**Kick-off: pulling grip for wire rope**

Line crews and riggers have to pull a wire rope tight and hold it until the permanent end fitting is on. They need a hand-fitted cable grip puller: it clamps onto the rope anywhere along its length, and a hoist pulls on it. It is a temporary tool, not an anchor. Marks on the gripped piece of rope are accepted.

What it must do:

- Hold any wire rope from 7 to 19 mm, with no change parts.
- Hold a working pull of 32 kN on the largest rope without slip or lasting distortion. Smaller ropes are pulled only to their own limits. It must not let go at twice the working pull.
- Last 10,000 working pulls, about ten a day for five years.
- Go onto the middle of a rope from the side, in gloves and without tools. Nothing may come loose and drop from a pole.
- Keep a slack rope from falling out.
- Connect to a lever hoist hook, which needs an opening 30 mm wide, or to the 22 mm pin of a 4.75 t shackle.
- Weigh no more than 1.8 kg and measure no more than 300 mm along the pull, since it is carried up on a belt.
- Live outdoors and in an open truck, with a drop of oil as its only care.

We plan 6,000 a year, at a works cost under 40 euros each.

We are a forge with its own machine shop. Two limits apply: a part can be hardened only once on its way through the works, and there is no assembly line, so one fitter must be able to put a grip together at a bench. Every grip is proof pulled before it ships.

---

**What the rope asks for**

I take 35.6 kN (8,000 lbf) as the rating, a tenth above the 32 kN asked for. The jaw has to close by 12 mm between the largest and the smallest rope, and it has to open to the side.

A wedge in a tapered box is the first candidate. With 0.25 friction at the teeth and 0.12 behind the wedge, its angle must stay under about 7 degrees. Closing 12 mm then takes 12 / tan 7° = 98 mm of travel. With an 80 mm jaw, the box is 178 mm long. A C-section with 12 mm walls, 120 mm developed, weighs 2.0 kg before wedge and eye. That loses on mass.

A toothed cam against a fixed groove is shorter. I could make its rim self-locking, with a lead angle under about 13 degrees. The rim would then travel 52 mm, which at a mean radius of 32 mm is over 90 degrees of turn, and the arm would lose much of its leverage at both ends. I choose a steeper rim and let the hoist's pull do the clamping through an arm on the cam. The rim is a 51 mm arc with its centre 33 mm off the pivot. A 19 mm rope is met 26 degrees of turn before a 7 mm one. The gap runs from 24.5 mm down to 5 mm.

**How hard it bites**

On a 19 mm rope the bite lies 22 mm beside the pivot and 26.5 mm above it, and the arm's pin is 47 mm below it. Handle pull and rope drag together give (35.6 × 47 + 23 × 26.5) / 22 = 104 kN, about three times the pull. I design the jaw for 107 kN. The smooth groove carries some 12 kN by friction, so the teeth need a coefficient of about 0.22. On a 7 mm rope I estimate 0.29.

The arm is 53 mm long. Twice that would bite harder, but it moves the pin 44 mm further out and needs a longer handle, which takes the grip to about 305 mm. At 53 mm it is about 255 mm.

**A cam that hangs off one side**

Side loading means that the cam is held from the back only. The clamp force acts 7.5 mm in front of the cam's seat, which gives 0.8 kN m. With the handle pulling further back, I estimate 1.04 kN m at the pivot. A 12 mm rivet has a section modulus of 170 mm³ and would see 6,100 MPa. So the pivot is a trunnion, one piece with the body, 26.75 mm across with a 12 mm hole. Its modulus is 1,800 mm³ and its nominal stress 580 MPa. Its root has a 5 mm radius, because this corner sets the life. The cam's bore is chamfered 5 mm to clear it.

The same offset bends the body's leg. The clamp acts 15.5 mm in front of the plate's middle: 107 × 15.5 = 1,660 N m. A bare 14 mm plate, about 54 mm wide there, would carry 940 MPa from this and 140 MPa direct, before any bending in its own plane. Yield is near 1,300 MPa. A rib behind the leg makes it 24 mm deep.

**Handle and guide**

The handle runs through a slot in the body's guide loop, so pushing it in opens the jaw. A forked end would put the pin in double shear, but 17.5 mm of cam arm between two 8 mm cheeks is 33.5 mm thick, and the slot and loop would have to grow to suit. A single end 16 mm thick passes a 17 mm slot. The price is an overhung pin. At about 36 kN, acting 8.75 mm up, a 16.85 mm journal sees 315 N m / 470 mm³ = 670 MPa. The journal runs 12 mm on into a socket in the handle. If the step to the 13 mm tail lay at the joint, it would see 1,460 MPa.

The shank is 26 by 15 mm; I estimate that it works at 0.6 of yield. The eye is 33 mm wide. A lug on the back of the neck meets the guide loop and is the open stop. The rope itself is the closing stop; with no rope in, the cam meets the jaw.

**Keeping the rope in**

A hooked latch turns on the cam's axis and stops against a peg on the body. It works in every cam position and carries none of the pull. It lies 3.4 mm in front of jaw and cam, too little for a 7 mm rope to slip through. A wave washer presses it with 120 N. With 0.15 friction on two faces at 10 mm radius, that takes about 6 N at the hook to move, easy in gloves.

**Steel and process**

Body, cam and handle are drop forged in 42CrMo4. A block for the body, 135 by 115 by 55 mm, would weigh 6.7 kg, more than twice the finished grip, and 6,000 a year pays for dies. Forging asks for 7 degrees of draft, rounded edges and 1 mm of stock on the faces that fit. Groove and slot are undercuts for the dies, so they are milled.

Body and handle are hardened to 45 HRC. The cam needs hard teeth on a tougher core, but it may be hardened only once, so it is quenched whole, then hub and arm are tempered to 50 HRC and the rim less, to about 55 HRC. Each cam is crack tested.

The cost aim makes the latch a blank of 3 mm mild steel strip rather than a fourth forging, and makes both pins turned shoulder rivets with no threads or nuts. The main pin is soft C10C. The handle pin is 42CrMo4 bar, bought tempered, with only its journal hardened. Everything made here is zinc plated, and the hardened pieces are baked afterwards against hydrogen.

Two pieces are bought: a hardened 7/16 in washer, 31.75 mm across, which keeps the cam on with 0.3 mm of end play, and the wave washer.

**At the bench**

The handle goes through the guide loop small end first, since the eye cannot pass. The cam drops over the trunnion, with its arm on the handle's end. The handle pin goes in from the front and its tail is upset. Latch, wave washer and thrust washer are threaded on the main pin, which goes through the trunnion and is upset behind the body. One fitter can do this, and nothing can unscrew later.

**Check against the brief**

- Ropes of 7 to 19 mm: met for size, with a gap of 24.5 to 5 mm, but missed for grip below about 14 mm. There I expect slip, since the teeth's need climbs from 0.22 on 19 mm to 0.29 on 7 mm and I count on 0.25. The rim must rise less steeply there, at the price of more cam turn, still to be worked out. Grip on each size is to be tested.
- 32 kN without slip or lasting distortion: to be tested. I expect the trunnion's root and the edge of the handle's socket to pass yield slightly in the first proof pull, leaving a set of some 0.02 mm. If more set follows at 32 kN, trunnion and socket must grow.
- Twice the working pull: to be tested. The cam is the weakest, at an estimated two times 35.6 kN or a little more.
- 10,000 pulls: to be tested. I estimate 24,000 at full rating, set by the trunnion's root.
- Side loading, no tools, nothing loose: the last two are met by layout, as every piece is riveted on. Side loading is not shown for the largest rope: the side entry is about 20 mm, and a 19 mm rope may be made 5% oversize, 19.95 mm. The jaw's front edge must be cut back. One hand has to hold the jaw open, so loading in gloves is to be tested.
- Slack rope kept in: missed. The 3.4 mm side gap is small enough, but only friction keeps the latch shut, and half a metre of 19 mm rope outweighs the 6 N that moves it. The latch needs a catch that only a gloved hand can free, still to be worked out.
- Hook and shackle: met, 33 mm against 30 mm for the hook and 22 mm for the pin.
- Mass of 1.8 kg: missed. That figure stays in the specification as the aim, but the pieces come to about 2.3 kg. The backing behind the forgings costs the difference, and I keep it for the load. Thinner sections would cost strength, so I ask the buyer whether 2.3 kg may go up on the belt.
- Length of 300 mm: met, about 255 mm pulled out.
- Outdoor use: zinc and oiled pivots serve it; corrosion is to be tested. The upset rivet heads are touched up with zinc paint.
- 40 euros: not costed; material, forging, machining and hardening have to be priced before release. Riveted pins, the blanked latch, stock washers and one steel for the forgings serve it.

Some weak spots stay open. The cam does not lock itself, so the grip holds only while the hoist pulls. I ask the buyer whether crews ever slacken it before the end fitting is on; if so, the cam needs a closing spring. At 50 HRC the teeth would be at the low end for drawn wire. Blunt teeth let the rope slip, so the rim keeps its 55 HRC. Whether the teeth next to the hub stay that hard is to be tested, and so is chipping, on plated and baked cams. The loaded rope leaves 15 to 18 degrees off the groove, over a bell mouth of 30 mm radius along its centre line. If trials show that this bend harms a 19 mm rope, the radius must grow. Quenching may shrink the handle pin's 0.15 mm play, so the fitter works every joint by hand. The proof pull must be made on a rope: with the jaw empty and open, I expect the cam's hub to yield from about 30 kN.

Open points, none of them in the model below:

- Rim curve, teeth, side entry and latch catch hold up release until they are drawn and tried on rope.
- The buyer's answers on mass and on slackening the hoist are due before dies are cut.

design.py (build123d, millimetres) builds the pieces and their assembly, and ends with product, the parts list, where each made piece names the folder of its shop programs. Its other words: bodies: what moves as one, the first standing still; joins: how the copies of a body hold; joints: a tree, each at 0 in the pose drawn; holds_by: the pair that keeps a setting, or hand, or load; flexible: thin and springy; stops: copies that meet at the end of a range; followers: pushed along until they touch; order: each copy with the way it comes from, and how far; show: about six seconds of the product at work; stands: false if it is held, hung or bolted down; set: formed after fitting; pushed: stays until it is moved on; yearly: how many are made in a year; spec: the ratings, loads, sizes and flows of such a product.

FILE: design.py
"""Cam grip for wire rope of 7 to 19 mm, rated 35.6 kN."""

import math
from functools import cache

from build123d import *


# Forgings are parted at their own z = 0 and carry stock on the faces that fit
DRAFT, STOCK = 7, 1
EDGE_R, ROOT_R = 3, 3
SEAM_W, SEAM_PROUD = 0.8, 0.3  # what trimming leaves of the flash

# Pivots: two shoulder rivets. The main one goes through a trunnion of the body, which carries the overhung cam
MAIN_HEAD_D, MAIN_HEAD_H, ARM_HEAD_D, ARM_HEAD_H, HEAD_CHAMFER = 22, 9, 19, 6.5, 0.8
LATCH_BORE, MAIN_TAIL, MAIN_RIVET_D, RIVET_H = 18, 12, 16, 3
ARM_BORE, ARM_SOCKET, ARM_TAIL, ARM_RIVET_D = 17, 12, 13, 17  # the journal runs on into a socket in the handle, past the shear plane
PLAY, ARM_PLAY, END_PLAY, LEAD_IN, POINT = 0.25, 0.15, 0.3, 0.3, 0.5
HUB_BORE, TRUNNION_ROOT_R, TRUNNION_BLANK_R = 27, 5, 20
THRUST_OD, THRUST_ID, THRUST_T = 31.75, 12.7, 2.1  # ASME B18.21.1 wide washer, 7/16 in
WASHER_OD, WASHER_ID, WASHER_T, WASHER_H = 27, 18.5, 0.4, 1  # stock wave washer, 1.9 high when free

# Body: origin on the main pin, the rope runs along x
PLATE_T, BODY_BOSS_R, BODY_BOSS_AT = 14, 21.5, (1, -0.5)
CROWN_Y, CROWN_X, WINDOW_Y = 56, 54, 19
BODY_SEAT, LEG_LEAN = 8, 28
RIB_CORNERS, RIB_CORNER_R = ((-11, -12), (9, -12), (47, 51), (-11, 51)), 11  # behind the leg
RIB_TOP, RIB_KNEE, RIB_LOW = 17, 28, 14
BACK_STEPS = (10, PLATE_T / 2), (35, 12), (60, 12), (80, 15.5)  # x and depth: the back swells under arch and guide loop
JAW_TOP, JAW_FRONT, JAW_END = 27, 37, 53
GROOVE_R, GROOVE_Y, GROOVE_Z, GROOVE_LEAN = 10, 35.5, 15.5, 35  # seats a 19 mm (3/4 in) rope; it opens toward the cam and the front
BELL_X, BELL_R, BELL_SWEEP = -10, 30, 45  # bell mouth: the loaded rope leaves 15 to 18 degrees off the groove
GUIDE_ANGLE, GUIDE_FRONT, GUIDE_ROOT_R = 27, 14.5, 7
GUIDE_IN, GUIDE_OUT, GUIDE_FROM, GUIDE_TO = 59.5, 83.5, 30, 89
SLOT_L, SLOT_W, SLOT_MID, SLOT_Z = 41, 17, 56, -0.5
SLOT_ANGLE, MOUTH_R, MOUTH_OUT = 22, 4, 2.3  # the pulled shank bears on the rounded outer mouth, at the far end
PEG_X, PEG_Y, PEG_D, PEG_H = 14.5, 49, 9.5, 7.5  # the latch's stop, milled from the forging
PEG_SEAT, PEG_SEAT_R, PEG_ROOT_R = 28, 7.5, 1

# Cam lever: origin on the main pin, the arm along -y. The rim is an arc whose centre lies off the pin
CAM_T, HUB_R, WEB_FRONT, WEB_EDGE_R, RIM_EDGE_R = 19, 20.5, 6, 4.5, 2.5
WEB_BACK = 9
ARM_L, ARM_BOSS_R, ARM_FACE, ARM_BOSS_EDGE_R = 53, 16.5, 8, 6
ARM_LEFT = (-18.5, -7), (-12, -29), (-15.5, -50)
ARM_RIGHT, ARM_CROOK, ARM_CROOK_R = 15.5, -20.5, 16
RIM_R, RIM_W, RIM_STOCK, RIM_FROM, RIM_TO = 51, 9.5, 2.5, 105.5, 19
FACE_FROM, FACE_RUN_OUT, FACE_BEVEL = 80, 6, 1.2  # milled gripping face
TEETH, TOOTH_PITCH, TOOTH_LAND, TEETH_MID = 17, 2.5, 0.3, 47  # knurl over the whole width
ROWS, ROW_DEEP, ROW_ANGLE = 7, 0.7, 94

# Handle: origin on the handle pin, the eye along x
HANDLE_FRONT, HANDLE_EDGE_R, END_R = 7, 4.5, 14
END_BOSS_R, HANDLE_SEAT, HANDLE_BACK = 13.5, 8, 8  # shank and eye are backed for the rated pull
SHANK_W, SHANK_R, SHANK_SWEEP, NECK_R = 26, 224, 35.5, 12
EYE_D, EYE_THROAT_D, EYE_L, EYE_RING, EYE_CROWN = 33, 16, 27, 11, 12.5  # takes a hoist hook, or the 22 mm pin of a 4.75 t shackle
PANEL_W, PANEL_DEEP, PANEL_FROM, PANEL_TO = 11, 1.5, 8.5, 28.5
LUG_R, LUG_H, LUG_AT = 6, 4, 30.5  # on the back of the neck: the open stop, square against the guide loop

# Latch: origin on the main pin, the arm along y
LATCH_T, LATCH_R, LATCH_W = 3, 16.3, 28
HOOK = ((7.7, 70), 14), ((-21, 70), 14), ((-31, 48.5), 4), ((-8.7, 59), 4.3)  # corners and radii: back, crown, tip, throat

# Heights above the body's parting
CAM_Z = BODY_SEAT + CAM_T / 2
TRUNNION_TOP = BODY_SEAT + CAM_T + END_PLAY
SHOULDER_Z = TRUNNION_TOP + THRUST_T
LATCH_Z = SHOULDER_Z + WASHER_H
HANDLE_Z = BODY_SEAT - END_PLAY / 2 - HANDLE_SEAT

POSE, CAM_POSE, HANDLE_POSE, LATCH_POSE = 40, 7.5, 3.2, -34.3
CAM_OPEN, CAM_SHUT, LATCH_OPEN, LATCH_SHUT = -14.6, 48.8, -117, 1.5  # the gap for the rope goes from 24.5 down to 5

BELOW, ABOVE = (Align.CENTER, Align.CENTER, Align.MAX), (Align.CENTER, Align.CENTER, Align.MIN)


def polar(radius, angle):
    return Vector(radius, 0).rotate(Axis.Z, angle)


def guide(across, along):
    """A point of the guide loop, measured from the main pin."""
    return Vector(across, -along).rotate(Axis.Z, GUIDE_ANGLE)


def arc(centre, radius, start, end):
    return Edge.make_circle(radius, Plane(centre), start, end)


TRUNNION_R = (HUB_BORE - PLAY) / 2
GROOVE = Pos(BELL_X, GROOVE_Y, GROOVE_Z) * Rot(GROOVE_LEAN, 0, 0)  # z points out of the groove
MOUTH = Plane(guide(GUIDE_OUT, SLOT_MID) + polar(MOUTH_OUT, SLOT_ANGLE) + (0, 0, SLOT_Z), x_dir=polar(1, SLOT_ANGLE + 90), z_dir=polar(1, SLOT_ANGLE))
RIM_CENTRE = -polar(RIM_R + RIM_STOCK - HUB_R, RIM_FROM)
TOOTH_ANGLES = [TEETH_MID + (i - (TEETH - 1) / 2) * math.degrees(TOOTH_PITCH / RIM_R) for i in range(TEETH)]
TOOTH_ROOTS = [polar(RIM_R - (TOOTH_PITCH - TOOTH_LAND) / 2 * math.cos(2 * math.radians(a - TEETH_MID)), a) for a in TOOTH_ANGLES]  # parallel Vs, equal lands
ROW_HEIGHTS = [(i - ROWS / 2) * TOOTH_PITCH for i in range(1, ROWS)]
SHANK_CENTRE = polar(SHANK_R, SHANK_SWEEP - 90)
EYE_THROAT = SHANK_CENTRE + (0, SHANK_R)


def drafted(outline, height, edge_r=0):
    """What one die forms: an outline on the parting, raised with draft, its top edge rounded."""
    with BuildPart() as half:
        extrude(outline, amount=height, dir=(0, 0, 1))
        draft(half.faces().filter_by(Plane.XY, reverse=True), Plane.XY, DRAFT)
        if edge_r:
            fillet(half.edges().group_by(Axis.Z)[-1], edge_r)
    return half.part


def boss(radius, height, edge_r):
    with BuildSketch() as disc:
        Circle(radius)
    return drafted(disc.sketch, height, edge_r)


def seam(outline):
    """One die's half of the parting line."""
    return drafted(Face(outline.offset_2d(SEAM_PROUD)), SEAM_W / 2)


def roots(part):
    """The inside corners that the last feature has made above the parting."""
    return part.edges(Select.NEW).filter_by(lambda e: e.center().Z > 0.01)


def crown_edges(half):
    """Where the drafted walls meet the top."""
    walls = half.faces().filter_by(lambda f: f.bounding_box().min.Z < 0.1)
    return [e for e in (half.faces() - walls).edges() if e in walls.edges()]


def body_rib():
    """Backs the leg between trunnion and jaw, which the clamp force bends"""
    with BuildSketch() as outline:
        Polygon(*RIB_CORNERS, align=None)
        fillet(outline.vertices(), RIB_CORNER_R)
    with BuildPart() as rib:
        add(drafted(outline.sketch, RIB_TOP + STOCK))
        with BuildSketch(Plane.YZ) as side:  # flat under the rivet, then falling toward the jaw
            Polygon((-CROWN_Y, 0), (CROWN_Y, 0), (CROWN_Y, RIB_LOW), (RIB_KNEE, RIB_TOP), (-CROWN_Y, RIB_TOP), align=None)
            fillet(side.vertices().sort_by_distance((RIB_KNEE, RIB_TOP, 0))[0], 30)
        extrude(amount=CROWN_X, both=True, mode=Mode.INTERSECT)
        fillet(crown_edges(rib), 2)
    return rib.part


def body_half(front):
    lintel = Axis((0, WINDOW_Y, 0), (1, 0, 0))
    window = Axis(guide(GUIDE_IN, 0), guide(0, 1)).intersect(lintel)
    heel, foot = (polar(BODY_BOSS_R, angle) + BODY_BOSS_AT for angle in (180, -LEG_LEAN))
    gusset = Axis(foot, polar(1, 90 - LEG_LEAN)).intersect(lintel)
    corners, radii = zip(
        ((heel.X, CROWN_Y), 13),
        ((PEG_X - 12, CROWN_Y), 12), ((PEG_X - 1, CROWN_Y + 7), 12),  # swelling behind the peg and the bite
        ((CROWN_X, CROWN_Y + 1), 30), (guide(GUIDE_OUT, GUIDE_FROM + 6), 60),  # arch
        (guide(GUIDE_OUT, GUIDE_TO), 11), (guide(GUIDE_IN, GUIDE_TO), 10),  # end of the guide loop
        (window, 20), (gusset, 15))  # inside of the arch
    with BuildSketch() as outline:
        with BuildLine():
            FilletPolyline(heel, *corners, foot, radius=radii)
            CenterArc(BODY_BOSS_AT, BODY_BOSS_R, 180, 180 - LEG_LEAN)
        make_face()
    with BuildSketch() as loop:
        with Locations(Location(guide(GUIDE_IN - 15, GUIDE_FROM), GUIDE_ANGLE)):
            RectangleRounded(60, 80, 8, align=(Align.MIN, Align.MAX))
    with BuildSketch() as jaw:
        with Locations((JAW_END, JAW_FRONT)):
            RectangleRounded(100, 50, 8, align=(Align.MAX, Align.MIN))
    with BuildPart() as levels:  # plate, guide loop and jaw, all wider than the outline
        if front:
            Box(400, 400, PLATE_T)
            add(drafted(loop.sketch, GUIDE_FRONT, 5))
            fillet(roots(levels), GUIDE_ROOT_R)
            add(drafted(jaw.sketch, JAW_TOP, 4))
            fillet(roots(levels), 2 * ROOT_R)
        else:
            with BuildSketch(Plane.XZ) as side:
                Polygon((-200, 0), (200, 0), (200, BACK_STEPS[-1][1]), *BACK_STEPS[::-1], (-200, PLATE_T / 2), align=None)
                fillet(side.vertices().sort_by_distance((0, 0, 0))[:len(BACK_STEPS)], 30)
            extrude(amount=200, both=True)
    with BuildPart() as half:
        add(drafted(outline.sketch, PEG_SEAT))
        add(levels.part, mode=Mode.INTERSECT)
        fillet(crown_edges(half), EDGE_R)
        if front:  # stock for the trunnion, the peg's seat and the peg
            with Locations(BODY_BOSS_AT):
                add(boss(TRUNNION_BLANK_R, TRUNNION_TOP + STOCK, 1.5))
            fillet(roots(half), ROOT_R)
            with Locations((PEG_X, PEG_Y, PEG_SEAT + STOCK)):
                Cone(PEG_SEAT_R + 1.5, PEG_SEAT_R - 0.5, 4, align=BELOW)
                add(boss(PEG_SEAT_R - 0.5, PEG_H, 1.5))
        else:
            add(body_rib())
            fillet(roots(half), ROOT_R)
        add(seam(outline.wire()))
    return half.part


@cache
def body_forging():
    with BuildPart() as forging:
        add(body_half(front=True))
        add(body_half(front=False).mirror(Plane.XY))
    return forging.part


def rope_groove():
    """A U, round below, that runs straight through the jaw and turns outward at its rear end."""
    with BuildPart() as groove:
        with BuildLine() as path:
            Line((GUIDE_OUT - BELL_X, 0), (0, 0))
            JernArc((0, 0), (-1, 0), BELL_R, -BELL_SWEEP)
        with BuildSketch(Plane.YZ.offset(GUIDE_OUT - BELL_X)):
            with Locations((0, GROOVE_R)):
                SlotCenterToCenter(2 * GROOVE_R, 2 * GROOVE_R, rotation=90)
        sweep(path=path.line)
    return GROOVE * groove.part


def handle_slot():
    with BuildPart() as slot:
        with BuildSketch():
            SlotOverall(SLOT_L, SLOT_W)
        extrude(amount=GUIDE_IN - GUIDE_OUT - 2 * MOUTH_R)
        Box(2 * SLOT_L, 2 * SLOT_W, MOUTH_R, align=ABOVE)
        fillet(slot.faces().filter_by(Plane.XY).sort_by(Axis.Z)[1].inner_wires()[0].edges(), MOUTH_R)
    return MOUTH * slot.part


def make_body():
    with BuildPart() as body:
        add(body_forging())
        split(bisect_by=Plane.XY.offset(PEG_SEAT), keep=Keep.BOTTOM)
        with Locations((PEG_X, PEG_Y, PEG_SEAT)):
            Cylinder(PEG_D / 2, PEG_H, align=ABOVE)
        fillet(body.edges(Select.LAST).sort_by(Axis.Z)[0], PEG_ROOT_R)
        chamfer(body.edges().sort_by(Axis.Z)[-1], HEAD_CHAMFER)
        with Locations((0, 0, BODY_SEAT)):
            Cylinder(BODY_BOSS_R, 2 * CAM_T, align=ABOVE, mode=Mode.SUBTRACT)
            Cylinder(TRUNNION_R, TRUNNION_TOP - BODY_SEAT, align=ABOVE)
        fillet(body.edges(Select.LAST).sort_by(Axis.Z)[0], TRUNNION_ROOT_R)
        with Locations((0, 0, TRUNNION_TOP)):
            CounterSinkHole(MAIN_TAIL / 2, MAIN_TAIL / 2 + LEAD_IN, counter_sink_angle=90)
        add([rope_groove(), handle_slot()], mode=Mode.SUBTRACT)
    return body.part


def cam_half(web_face, web_edge_r, boss_face, boss_edge_r):
    with BuildSketch() as rim:
        with BuildLine():
            outer = CenterArc(RIM_CENTRE, RIM_R + RIM_STOCK, RIM_FROM, RIM_TO - RIM_FROM)
            inner = CenterArc(RIM_CENTRE, RIM_R - RIM_W, RIM_FROM, RIM_TO - RIM_FROM)
            TangentArc(outer @ 1, inner @ 1, tangent=outer % 1)
            Line(outer @ 0, inner @ 0)
        make_face()
        Circle(HUB_R)
        fillet(rim.vertices().sort_by_distance((HUB_R, 0, 0))[0], 3.5)
    with BuildSketch() as web:  # only its left and right edges are free; the rest lies inside hub, rim and boss
        with BuildLine():
            tip = RIM_CENTRE + polar(RIM_R - 4.5, RIM_TO - 6)
            left = ThreePointArc(*ARM_LEFT)
            right = FilletPolyline((ARM_RIGHT, -ARM_L), (ARM_RIGHT, ARM_CROOK), tip, radius=ARM_CROOK_R)
            Polyline(left @ 0, *[RIM_CENTRE + polar(RIM_R, angle) for angle in (100, 70, 45, RIM_TO)], tip)
            Line(left @ 1, right @ 0)
        make_face()
    with BuildPart() as half:
        add(drafted(web.sketch, web_face))
        top = half.edges().group_by(Axis.Z)[-1]
        fillet([top.sort_by_distance(e @ 0.5)[0] for e in (left, *right.edges())], web_edge_r)
        add(drafted(rim.sketch, CAM_T / 2 + STOCK, RIM_EDGE_R))
        fillet(roots(half), ROOT_R)
        with Locations((0, -ARM_L)):
            add(boss(ARM_BOSS_R, boss_face + STOCK, boss_edge_r))
        fillet(roots(half), ROOT_R)
        add(Pos(0, -ARM_L) * seam(Wire.make_circle(ARM_BOSS_R)))
    return half.part


@cache
def cam_forging():
    with BuildPart() as forging:
        add(cam_half(WEB_FRONT, WEB_EDGE_R, ARM_FACE, ARM_BOSS_EDGE_R))
        add(cam_half(WEB_BACK, EDGE_R, CAM_T / 2, WEB_EDGE_R).mirror(Plane.XY))  # behind, the web is fuller and the arm's boss level with the hub
    return forging.part


def make_cam_lever():
    face = arc(RIM_CENTRE, RIM_R + FACE_RUN_OUT, 0, FACE_FROM)
    with BuildPart() as bevel:  # along each edge of the gripping face
        with BuildSketch(Plane.XY.offset(-CAM_T / 2)):
            SlotArc(face, 2 * (FACE_RUN_OUT + FACE_BEVEL))
        extrude(amount=2 * FACE_BEVEL, taper=45)
    with BuildPart() as notch:  # a 90 degree V across the rim
        with BuildSketch():
            Polygon((0, 0), (3, -3), (3, 3), align=None)
        extrude(amount=CAM_T, both=True)
    with BuildPart() as rows:  # Vs along the rim part the teeth into rows
        flank = polar(1.5, ROW_ANGLE / 2)
        with BuildSketch(Plane.XZ.rotated((0, 0, TOOTH_ANGLES[0]))):
            with Locations([(RIM_R - ROW_DEEP, z) for z in ROW_HEIGHTS]):
                Polygon((0, 0), (flank.X, -flank.Y), flank, align=None)
        revolve(axis=Axis.Z, revolution_arc=TOOTH_ANGLES[-1] - TOOTH_ANGLES[0])
    with BuildPart() as cam:
        add(cam_forging())
        Box(200, 200, CAM_T, mode=Mode.INTERSECT)
        with Locations(Plane.XY.offset(-CAM_T / 2).reverse()):
            CounterSinkHole(HUB_BORE / 2, HUB_BORE / 2 + TRUNNION_ROOT_R, counter_sink_angle=90)
        with Locations((0, -ARM_L, ARM_FACE)):
            Cylinder(ARM_BOSS_R, 2 * STOCK, align=ABOVE, mode=Mode.SUBTRACT)
            Hole(ARM_BORE / 2)
        with BuildSketch():  # gripping face
            SlotArc(face, 2 * FACE_RUN_OUT)
        extrude(amount=CAM_T, both=True, mode=Mode.SUBTRACT)
        add([bevel.part, bevel.part.mirror(Plane.XY)], mode=Mode.SUBTRACT)
        add(Pos(RIM_CENTRE) * rows.part, mode=Mode.SUBTRACT)
        with Locations([Location(RIM_CENTRE + root, TEETH_MID) for root in TOOTH_ROOTS]):
            add(notch.part, mode=Mode.SUBTRACT)
    return cam.part


def pear(small_r, large_r, length):
    lean = math.degrees(math.asin((large_r - small_r) / length))
    with BuildSketch() as shape:
        with BuildLine():
            small = CenterArc(EYE_THROAT, small_r, 90 + lean, 180 - 2 * lean)
            large = CenterArc(EYE_THROAT + (length, 0), large_r, -90 - lean, 180 + 2 * lean)
            Line(small @ 1, large @ 0)
            Line(large @ 1, small @ 0)
        make_face()
    return shape.sketch


@cache
def handle_forging():
    start = 90 + SHANK_SWEEP
    with BuildSketch() as outline:
        add(pear(EYE_THROAT_D / 2 + EYE_RING, EYE_D / 2 + EYE_RING, EYE_L + EYE_CROWN - EYE_RING))
        SlotArc(arc(SHANK_CENTRE, SHANK_R, 90, start), SHANK_W)
        fillet(outline.vertices().sort_by_distance(EYE_THROAT - (EYE_THROAT_D, 0))[:2], NECK_R)
        Circle(END_R)
        fillet(outline.vertices().sort_by_distance(polar(END_R, SHANK_SWEEP))[:2], 30)
        add(pear(EYE_THROAT_D / 2, EYE_D / 2, EYE_L), mode=Mode.SUBTRACT)
    with BuildPart() as back:  # plain but for the stop lug
        add(drafted(outline.sketch, HANDLE_BACK, HANDLE_EDGE_R))
        with Locations(SHANK_CENTRE + polar(SHANK_R, start - LUG_AT)):
            add(boss(LUG_R, HANDLE_BACK + LUG_H, 1.5))
        fillet(roots(back), 1.5)
    with BuildPart() as forging:
        add(drafted(outline.sketch, HANDLE_FRONT, HANDLE_EDGE_R))
        with BuildSketch(Plane.XY.offset(HANDLE_FRONT)):  # sunk panel
            SlotArc(arc(SHANK_CENTRE, SHANK_R, start - PANEL_TO, start - PANEL_FROM), PANEL_W)
        extrude(amount=-PANEL_DEEP, taper=35, mode=Mode.SUBTRACT)
        fillet(forging.edges(Select.LAST).filter_by(Plane.XY), 1.5)
        add(boss(END_BOSS_R, HANDLE_SEAT + STOCK, 1.5))
        fillet(roots(forging), 1.5)
        add(back.part.mirror(Plane.XY))
    return forging.part


def make_handle():
    with BuildPart() as handle:
        add(handle_forging())
        split(bisect_by=Plane.XY.offset(HANDLE_SEAT), keep=Keep.BOTTOM)
        with Locations((0, 0, HANDLE_SEAT)):
            CounterSinkHole(ARM_BORE / 2, ARM_BORE / 2 + LEAD_IN, ARM_SOCKET, 90)
            Hole(ARM_TAIL / 2)
    return handle.part


def make_latch():
    corners, radii = zip(*HOOK)
    with BuildPart() as latch:
        with BuildSketch() as outline:
            with BuildLine():
                arm = FilletPolyline((LATCH_W / 2, 0), *corners, (-LATCH_W / 2, 0), radius=radii)
                Line(arm @ 1, arm @ 0)
            make_face()
            Circle(LATCH_R)
            fillet(outline.vertices().sort_by_distance((0, LATCH_R / 2, 0))[:2], 15)
        extrude(amount=LATCH_T)
        fillet(latch.edges().group_by(Axis.Z)[-1], 0.4)  # roll-over of the blanked edge
        Hole(LATCH_BORE / 2)
    return latch.part


def shoulder_rivet(head_d, head_h, journal_d, journal_l, tail_d, grip, rivet_d):
    """Origin on the shoulder, the head up; drawn with its tail upset."""
    with BuildPart() as pin:
        Cylinder(journal_d / 2, journal_l, align=ABOVE)
        chamfer(pin.edges().sort_by(Axis.Z)[0], LEAD_IN)
        Cylinder(tail_d / 2, grip, align=BELOW)
        with Locations((0, 0, journal_l)):
            Cylinder(head_d / 2, head_h, align=ABOVE)
        chamfer(pin.edges().sort_by(Axis.Z)[-1], HEAD_CHAMFER)
        with Locations((0, 0, -grip)):
            Cylinder(rivet_d / 2, RIVET_H, align=BELOW)
        fillet(pin.edges().sort_by(Axis.Z)[0], RIVET_H / 2)
    return pin.part


MAIN_PIN = MAIN_HEAD_D, MAIN_HEAD_H, LATCH_BORE - PLAY, WASHER_H + LATCH_T, MAIN_TAIL, SHOULDER_Z + RIB_TOP, MAIN_RIVET_D
HANDLE_PIN = ARM_HEAD_D, ARM_HEAD_H, ARM_BORE - ARM_PLAY, ARM_SOCKET + CAM_T / 2 + ARM_FACE + END_PLAY, ARM_TAIL, HANDLE_SEAT + HANDLE_BACK - ARM_SOCKET, ARM_RIVET_D


def make_main_pin():
    return shoulder_rivet(*MAIN_PIN)


def make_handle_pin():
    return shoulder_rivet(*HANDLE_PIN)


def make_thrust_washer():
    """Clamped on the trunnion's end by the main pin's shoulder: it keeps the cam on, and off the latch."""
    with BuildPart() as washer:
        Cylinder(THRUST_OD / 2, THRUST_T, align=ABOVE)
        Hole(THRUST_ID / 2)
    return washer.part

def make_wave_washer():
    """Between thrust washer and latch: its friction keeps the latch where the hand leaves it."""
    def wave(radius):
        rise = (WASHER_H - WASHER_T) / 2
        return Edge.make_spline([polar(radius, a) + (0, 0, rise + rise * math.cos(math.radians(3 * a))) for a in range(0, 360, 10)], periodic=True)

    with BuildPart() as washer:
        extrude(Face.make_surface_from_curves(wave(WASHER_ID / 2), wave(WASHER_OD / 2)), amount=WASHER_T, dir=(0, 0, 1))
    return washer.part


FRAME = Pos(0, 0, RIB_TOP + RIVET_H) * Rot(0, 0, POSE)
HANDLE = FRAME * Pos(polar(ARM_L, CAM_POSE - 90)) * Pos(0, 0, HANDLE_Z) * Rot(0, 0, HANDLE_POSE)

if __name__ == "__main__":
    assembly = Compound(children=[
        FRAME * make_body(),  # Body-1
        FRAME * Pos(0, 0, CAM_Z) * Rot(0, 0, CAM_POSE) * make_cam_lever(),  # Cam lever-1
        HANDLE * make_handle(),  # Handle-1
        FRAME * Pos(0, 0, LATCH_Z) * Rot(0, 0, LATCH_POSE) * make_latch(),  # Latch-1
        FRAME * Pos(0, 0, SHOULDER_Z) * make_main_pin(),  # Main pin-1
        HANDLE * Pos(0, 0, HANDLE_SEAT - ARM_SOCKET) * make_handle_pin(),  # Handle pin-1
        FRAME * Pos(0, 0, TRUNNION_TOP) * make_thrust_washer(),  # Thrust washer-1
        FRAME * Pos(0, 0, SHOULDER_Z) * make_wave_washer(),  # Wave washer-1
    ])

UP = [0, 0, 1]
RATED, PULL_ANGLE = 35600, -15  # pull on the eye; the grip swings until the eye is in line with the rope, so many degrees off the groove
CLAMP_RATIO, BITE_X = 3, 22  # the handle's pull and the rope's drag press a 19 mm rope into the groove with so many times the pull, at this place
ALLOY, RIVET_STEEL = "alloy steel 42CrMo4", "cold-heading steel C10C"
YELLOW_ZINC = "brass"

product = {
    "name": "Cam grip for wire rope",
    "yearly": 6000,
    "pieces": {
        "Body": {"folder": "body", "material": ALLOY, "finish": YELLOW_ZINC},
        "Cam lever": {"folder": "cam_lever", "material": ALLOY, "finish": YELLOW_ZINC},
        "Handle": {"folder": "handle", "material": ALLOY, "finish": YELLOW_ZINC},
        "Latch": {"folder": "latch", "material": "mild steel S235", "finish": YELLOW_ZINC},
        "Main pin": {"folder": "main_pin", "material": RIVET_STEEL, "finish": YELLOW_ZINC, "set": True},
        "Handle pin": {"folder": "handle_pin", "material": ALLOY, "finish": YELLOW_ZINC, "set": True},
        "Thrust washer": {"bought": "hardened flat washer 7/16 in USS, 12.7 x 31.75 x 2.1, 40 HRC, yellow zinc", "material": "steel C45", "finish": YELLOW_ZINC, "grams": 11},
        "Wave washer": {"bought": "wave spring washer 18.5 x 27 x 0.4, 120 N, zinc flake coated", "material": "spring steel", "finish": "zinc steel", "grams": 1, "flexible": True},
    },
    "bodies": {"frame": ["Body-1", "Main pin-1", "Thrust washer-1", "Wave washer-1"], "cam": ["Cam lever-1"], "handle": ["Handle-1", "Handle pin-1"], "latch": ["Latch-1"]},
    "joins": [["Main pin-1", "Body-1", "stake"], ["Handle pin-1", "Handle-1", "stake"]],
    "joints": [
        {"name": "cam", "type": "hinge", "on": "frame", "moves": "cam", "at": FRAME.position, "axis": UP, "range": [CAM_OPEN, CAM_SHUT], "holds_by": "load"},
        {"name": "handle", "type": "hinge", "on": "cam", "moves": "handle", "at": HANDLE.position, "axis": UP, "range": [-70, 22], "holds_by": "load"},
        {"name": "latch", "type": "hinge", "on": "frame", "moves": "latch", "at": FRAME.position, "axis": UP, "range": [LATCH_OPEN, LATCH_SHUT], "holds_by": ["Wave washer-1", "Latch-1"]},
    ],
    "followers": [{"joint": "handle", "between": ["Handle-1", "Body-1"], "pushed": True}],  # the ends of the slot steer the shank
    "stops": [
        {"joint": "cam", "at": CAM_OPEN, "between": ["Handle-1", "Body-1"]},
        {"joint": "cam", "at": CAM_SHUT, "between": ["Cam lever-1", "Body-1"]},
        {"joint": "latch", "at": LATCH_OPEN, "between": ["Latch-1", "Handle pin-1"]},
        {"joint": "latch", "at": LATCH_SHUT, "between": ["Latch-1", "Body-1"]},
    ],
    "order": [
        {"put": ["Body-1"]},
        {"put": ["Handle-1"], "path": [polar(4, POSE + SLOT_ANGLE - 90) + (0, 0, SLOT_Z - HANDLE_Z), *[polar(way, POSE + SLOT_ANGLE + bend) for way, bend in ((45, 0), (36, 10), (50, 0))]]},
        {"put": ["Cam lever-1"], "from": UP, "travel": 35},
        {"put": ["Handle pin-1"], "from": UP, "travel": 50},
        {"group": "main pivot", "steps": [
            {"put": ["Main pin-1"]},
            *[{"put": [ring], "from": [0, 0, -1], "travel": 65} for ring in ("Latch-1", "Wave washer-1", "Thrust washer-1")]]},
        {"put": ["@main pivot"], "from": UP, "travel": 70},
    ],
    "show": [
        {"move": {"latch": -80}, "seconds": 1},
        {"move": {"cam": -14}, "seconds": 0.8},
        {"move": {"latch": LATCH_SHUT}, "seconds": 1},
        {"move": {"cam": 46}, "seconds": 2},
        {"move": {"cam": 0}, "seconds": 1.4},
    ],
    "stands": False,  # it hangs on the rope
    "spec": {
        "grams": 1800,
        "use": "held, outdoor",
        "loads": [
            {"on": "Handle-1", "newtons": RATED, "way": polar(1, POSE + PULL_ANGLE), "at": (HANDLE * Pos(EYE_THROAT + (EYE_L + EYE_D / 2, 0))).position},
            {"on": "Body-1", "newtons": CLAMP_RATIO * RATED, "way": polar(1, POSE + 90), "at": (FRAME * Pos(BITE_X, GROOVE_Y + GROOVE_R, GROOVE_Z)).position},
        ],
    },
}
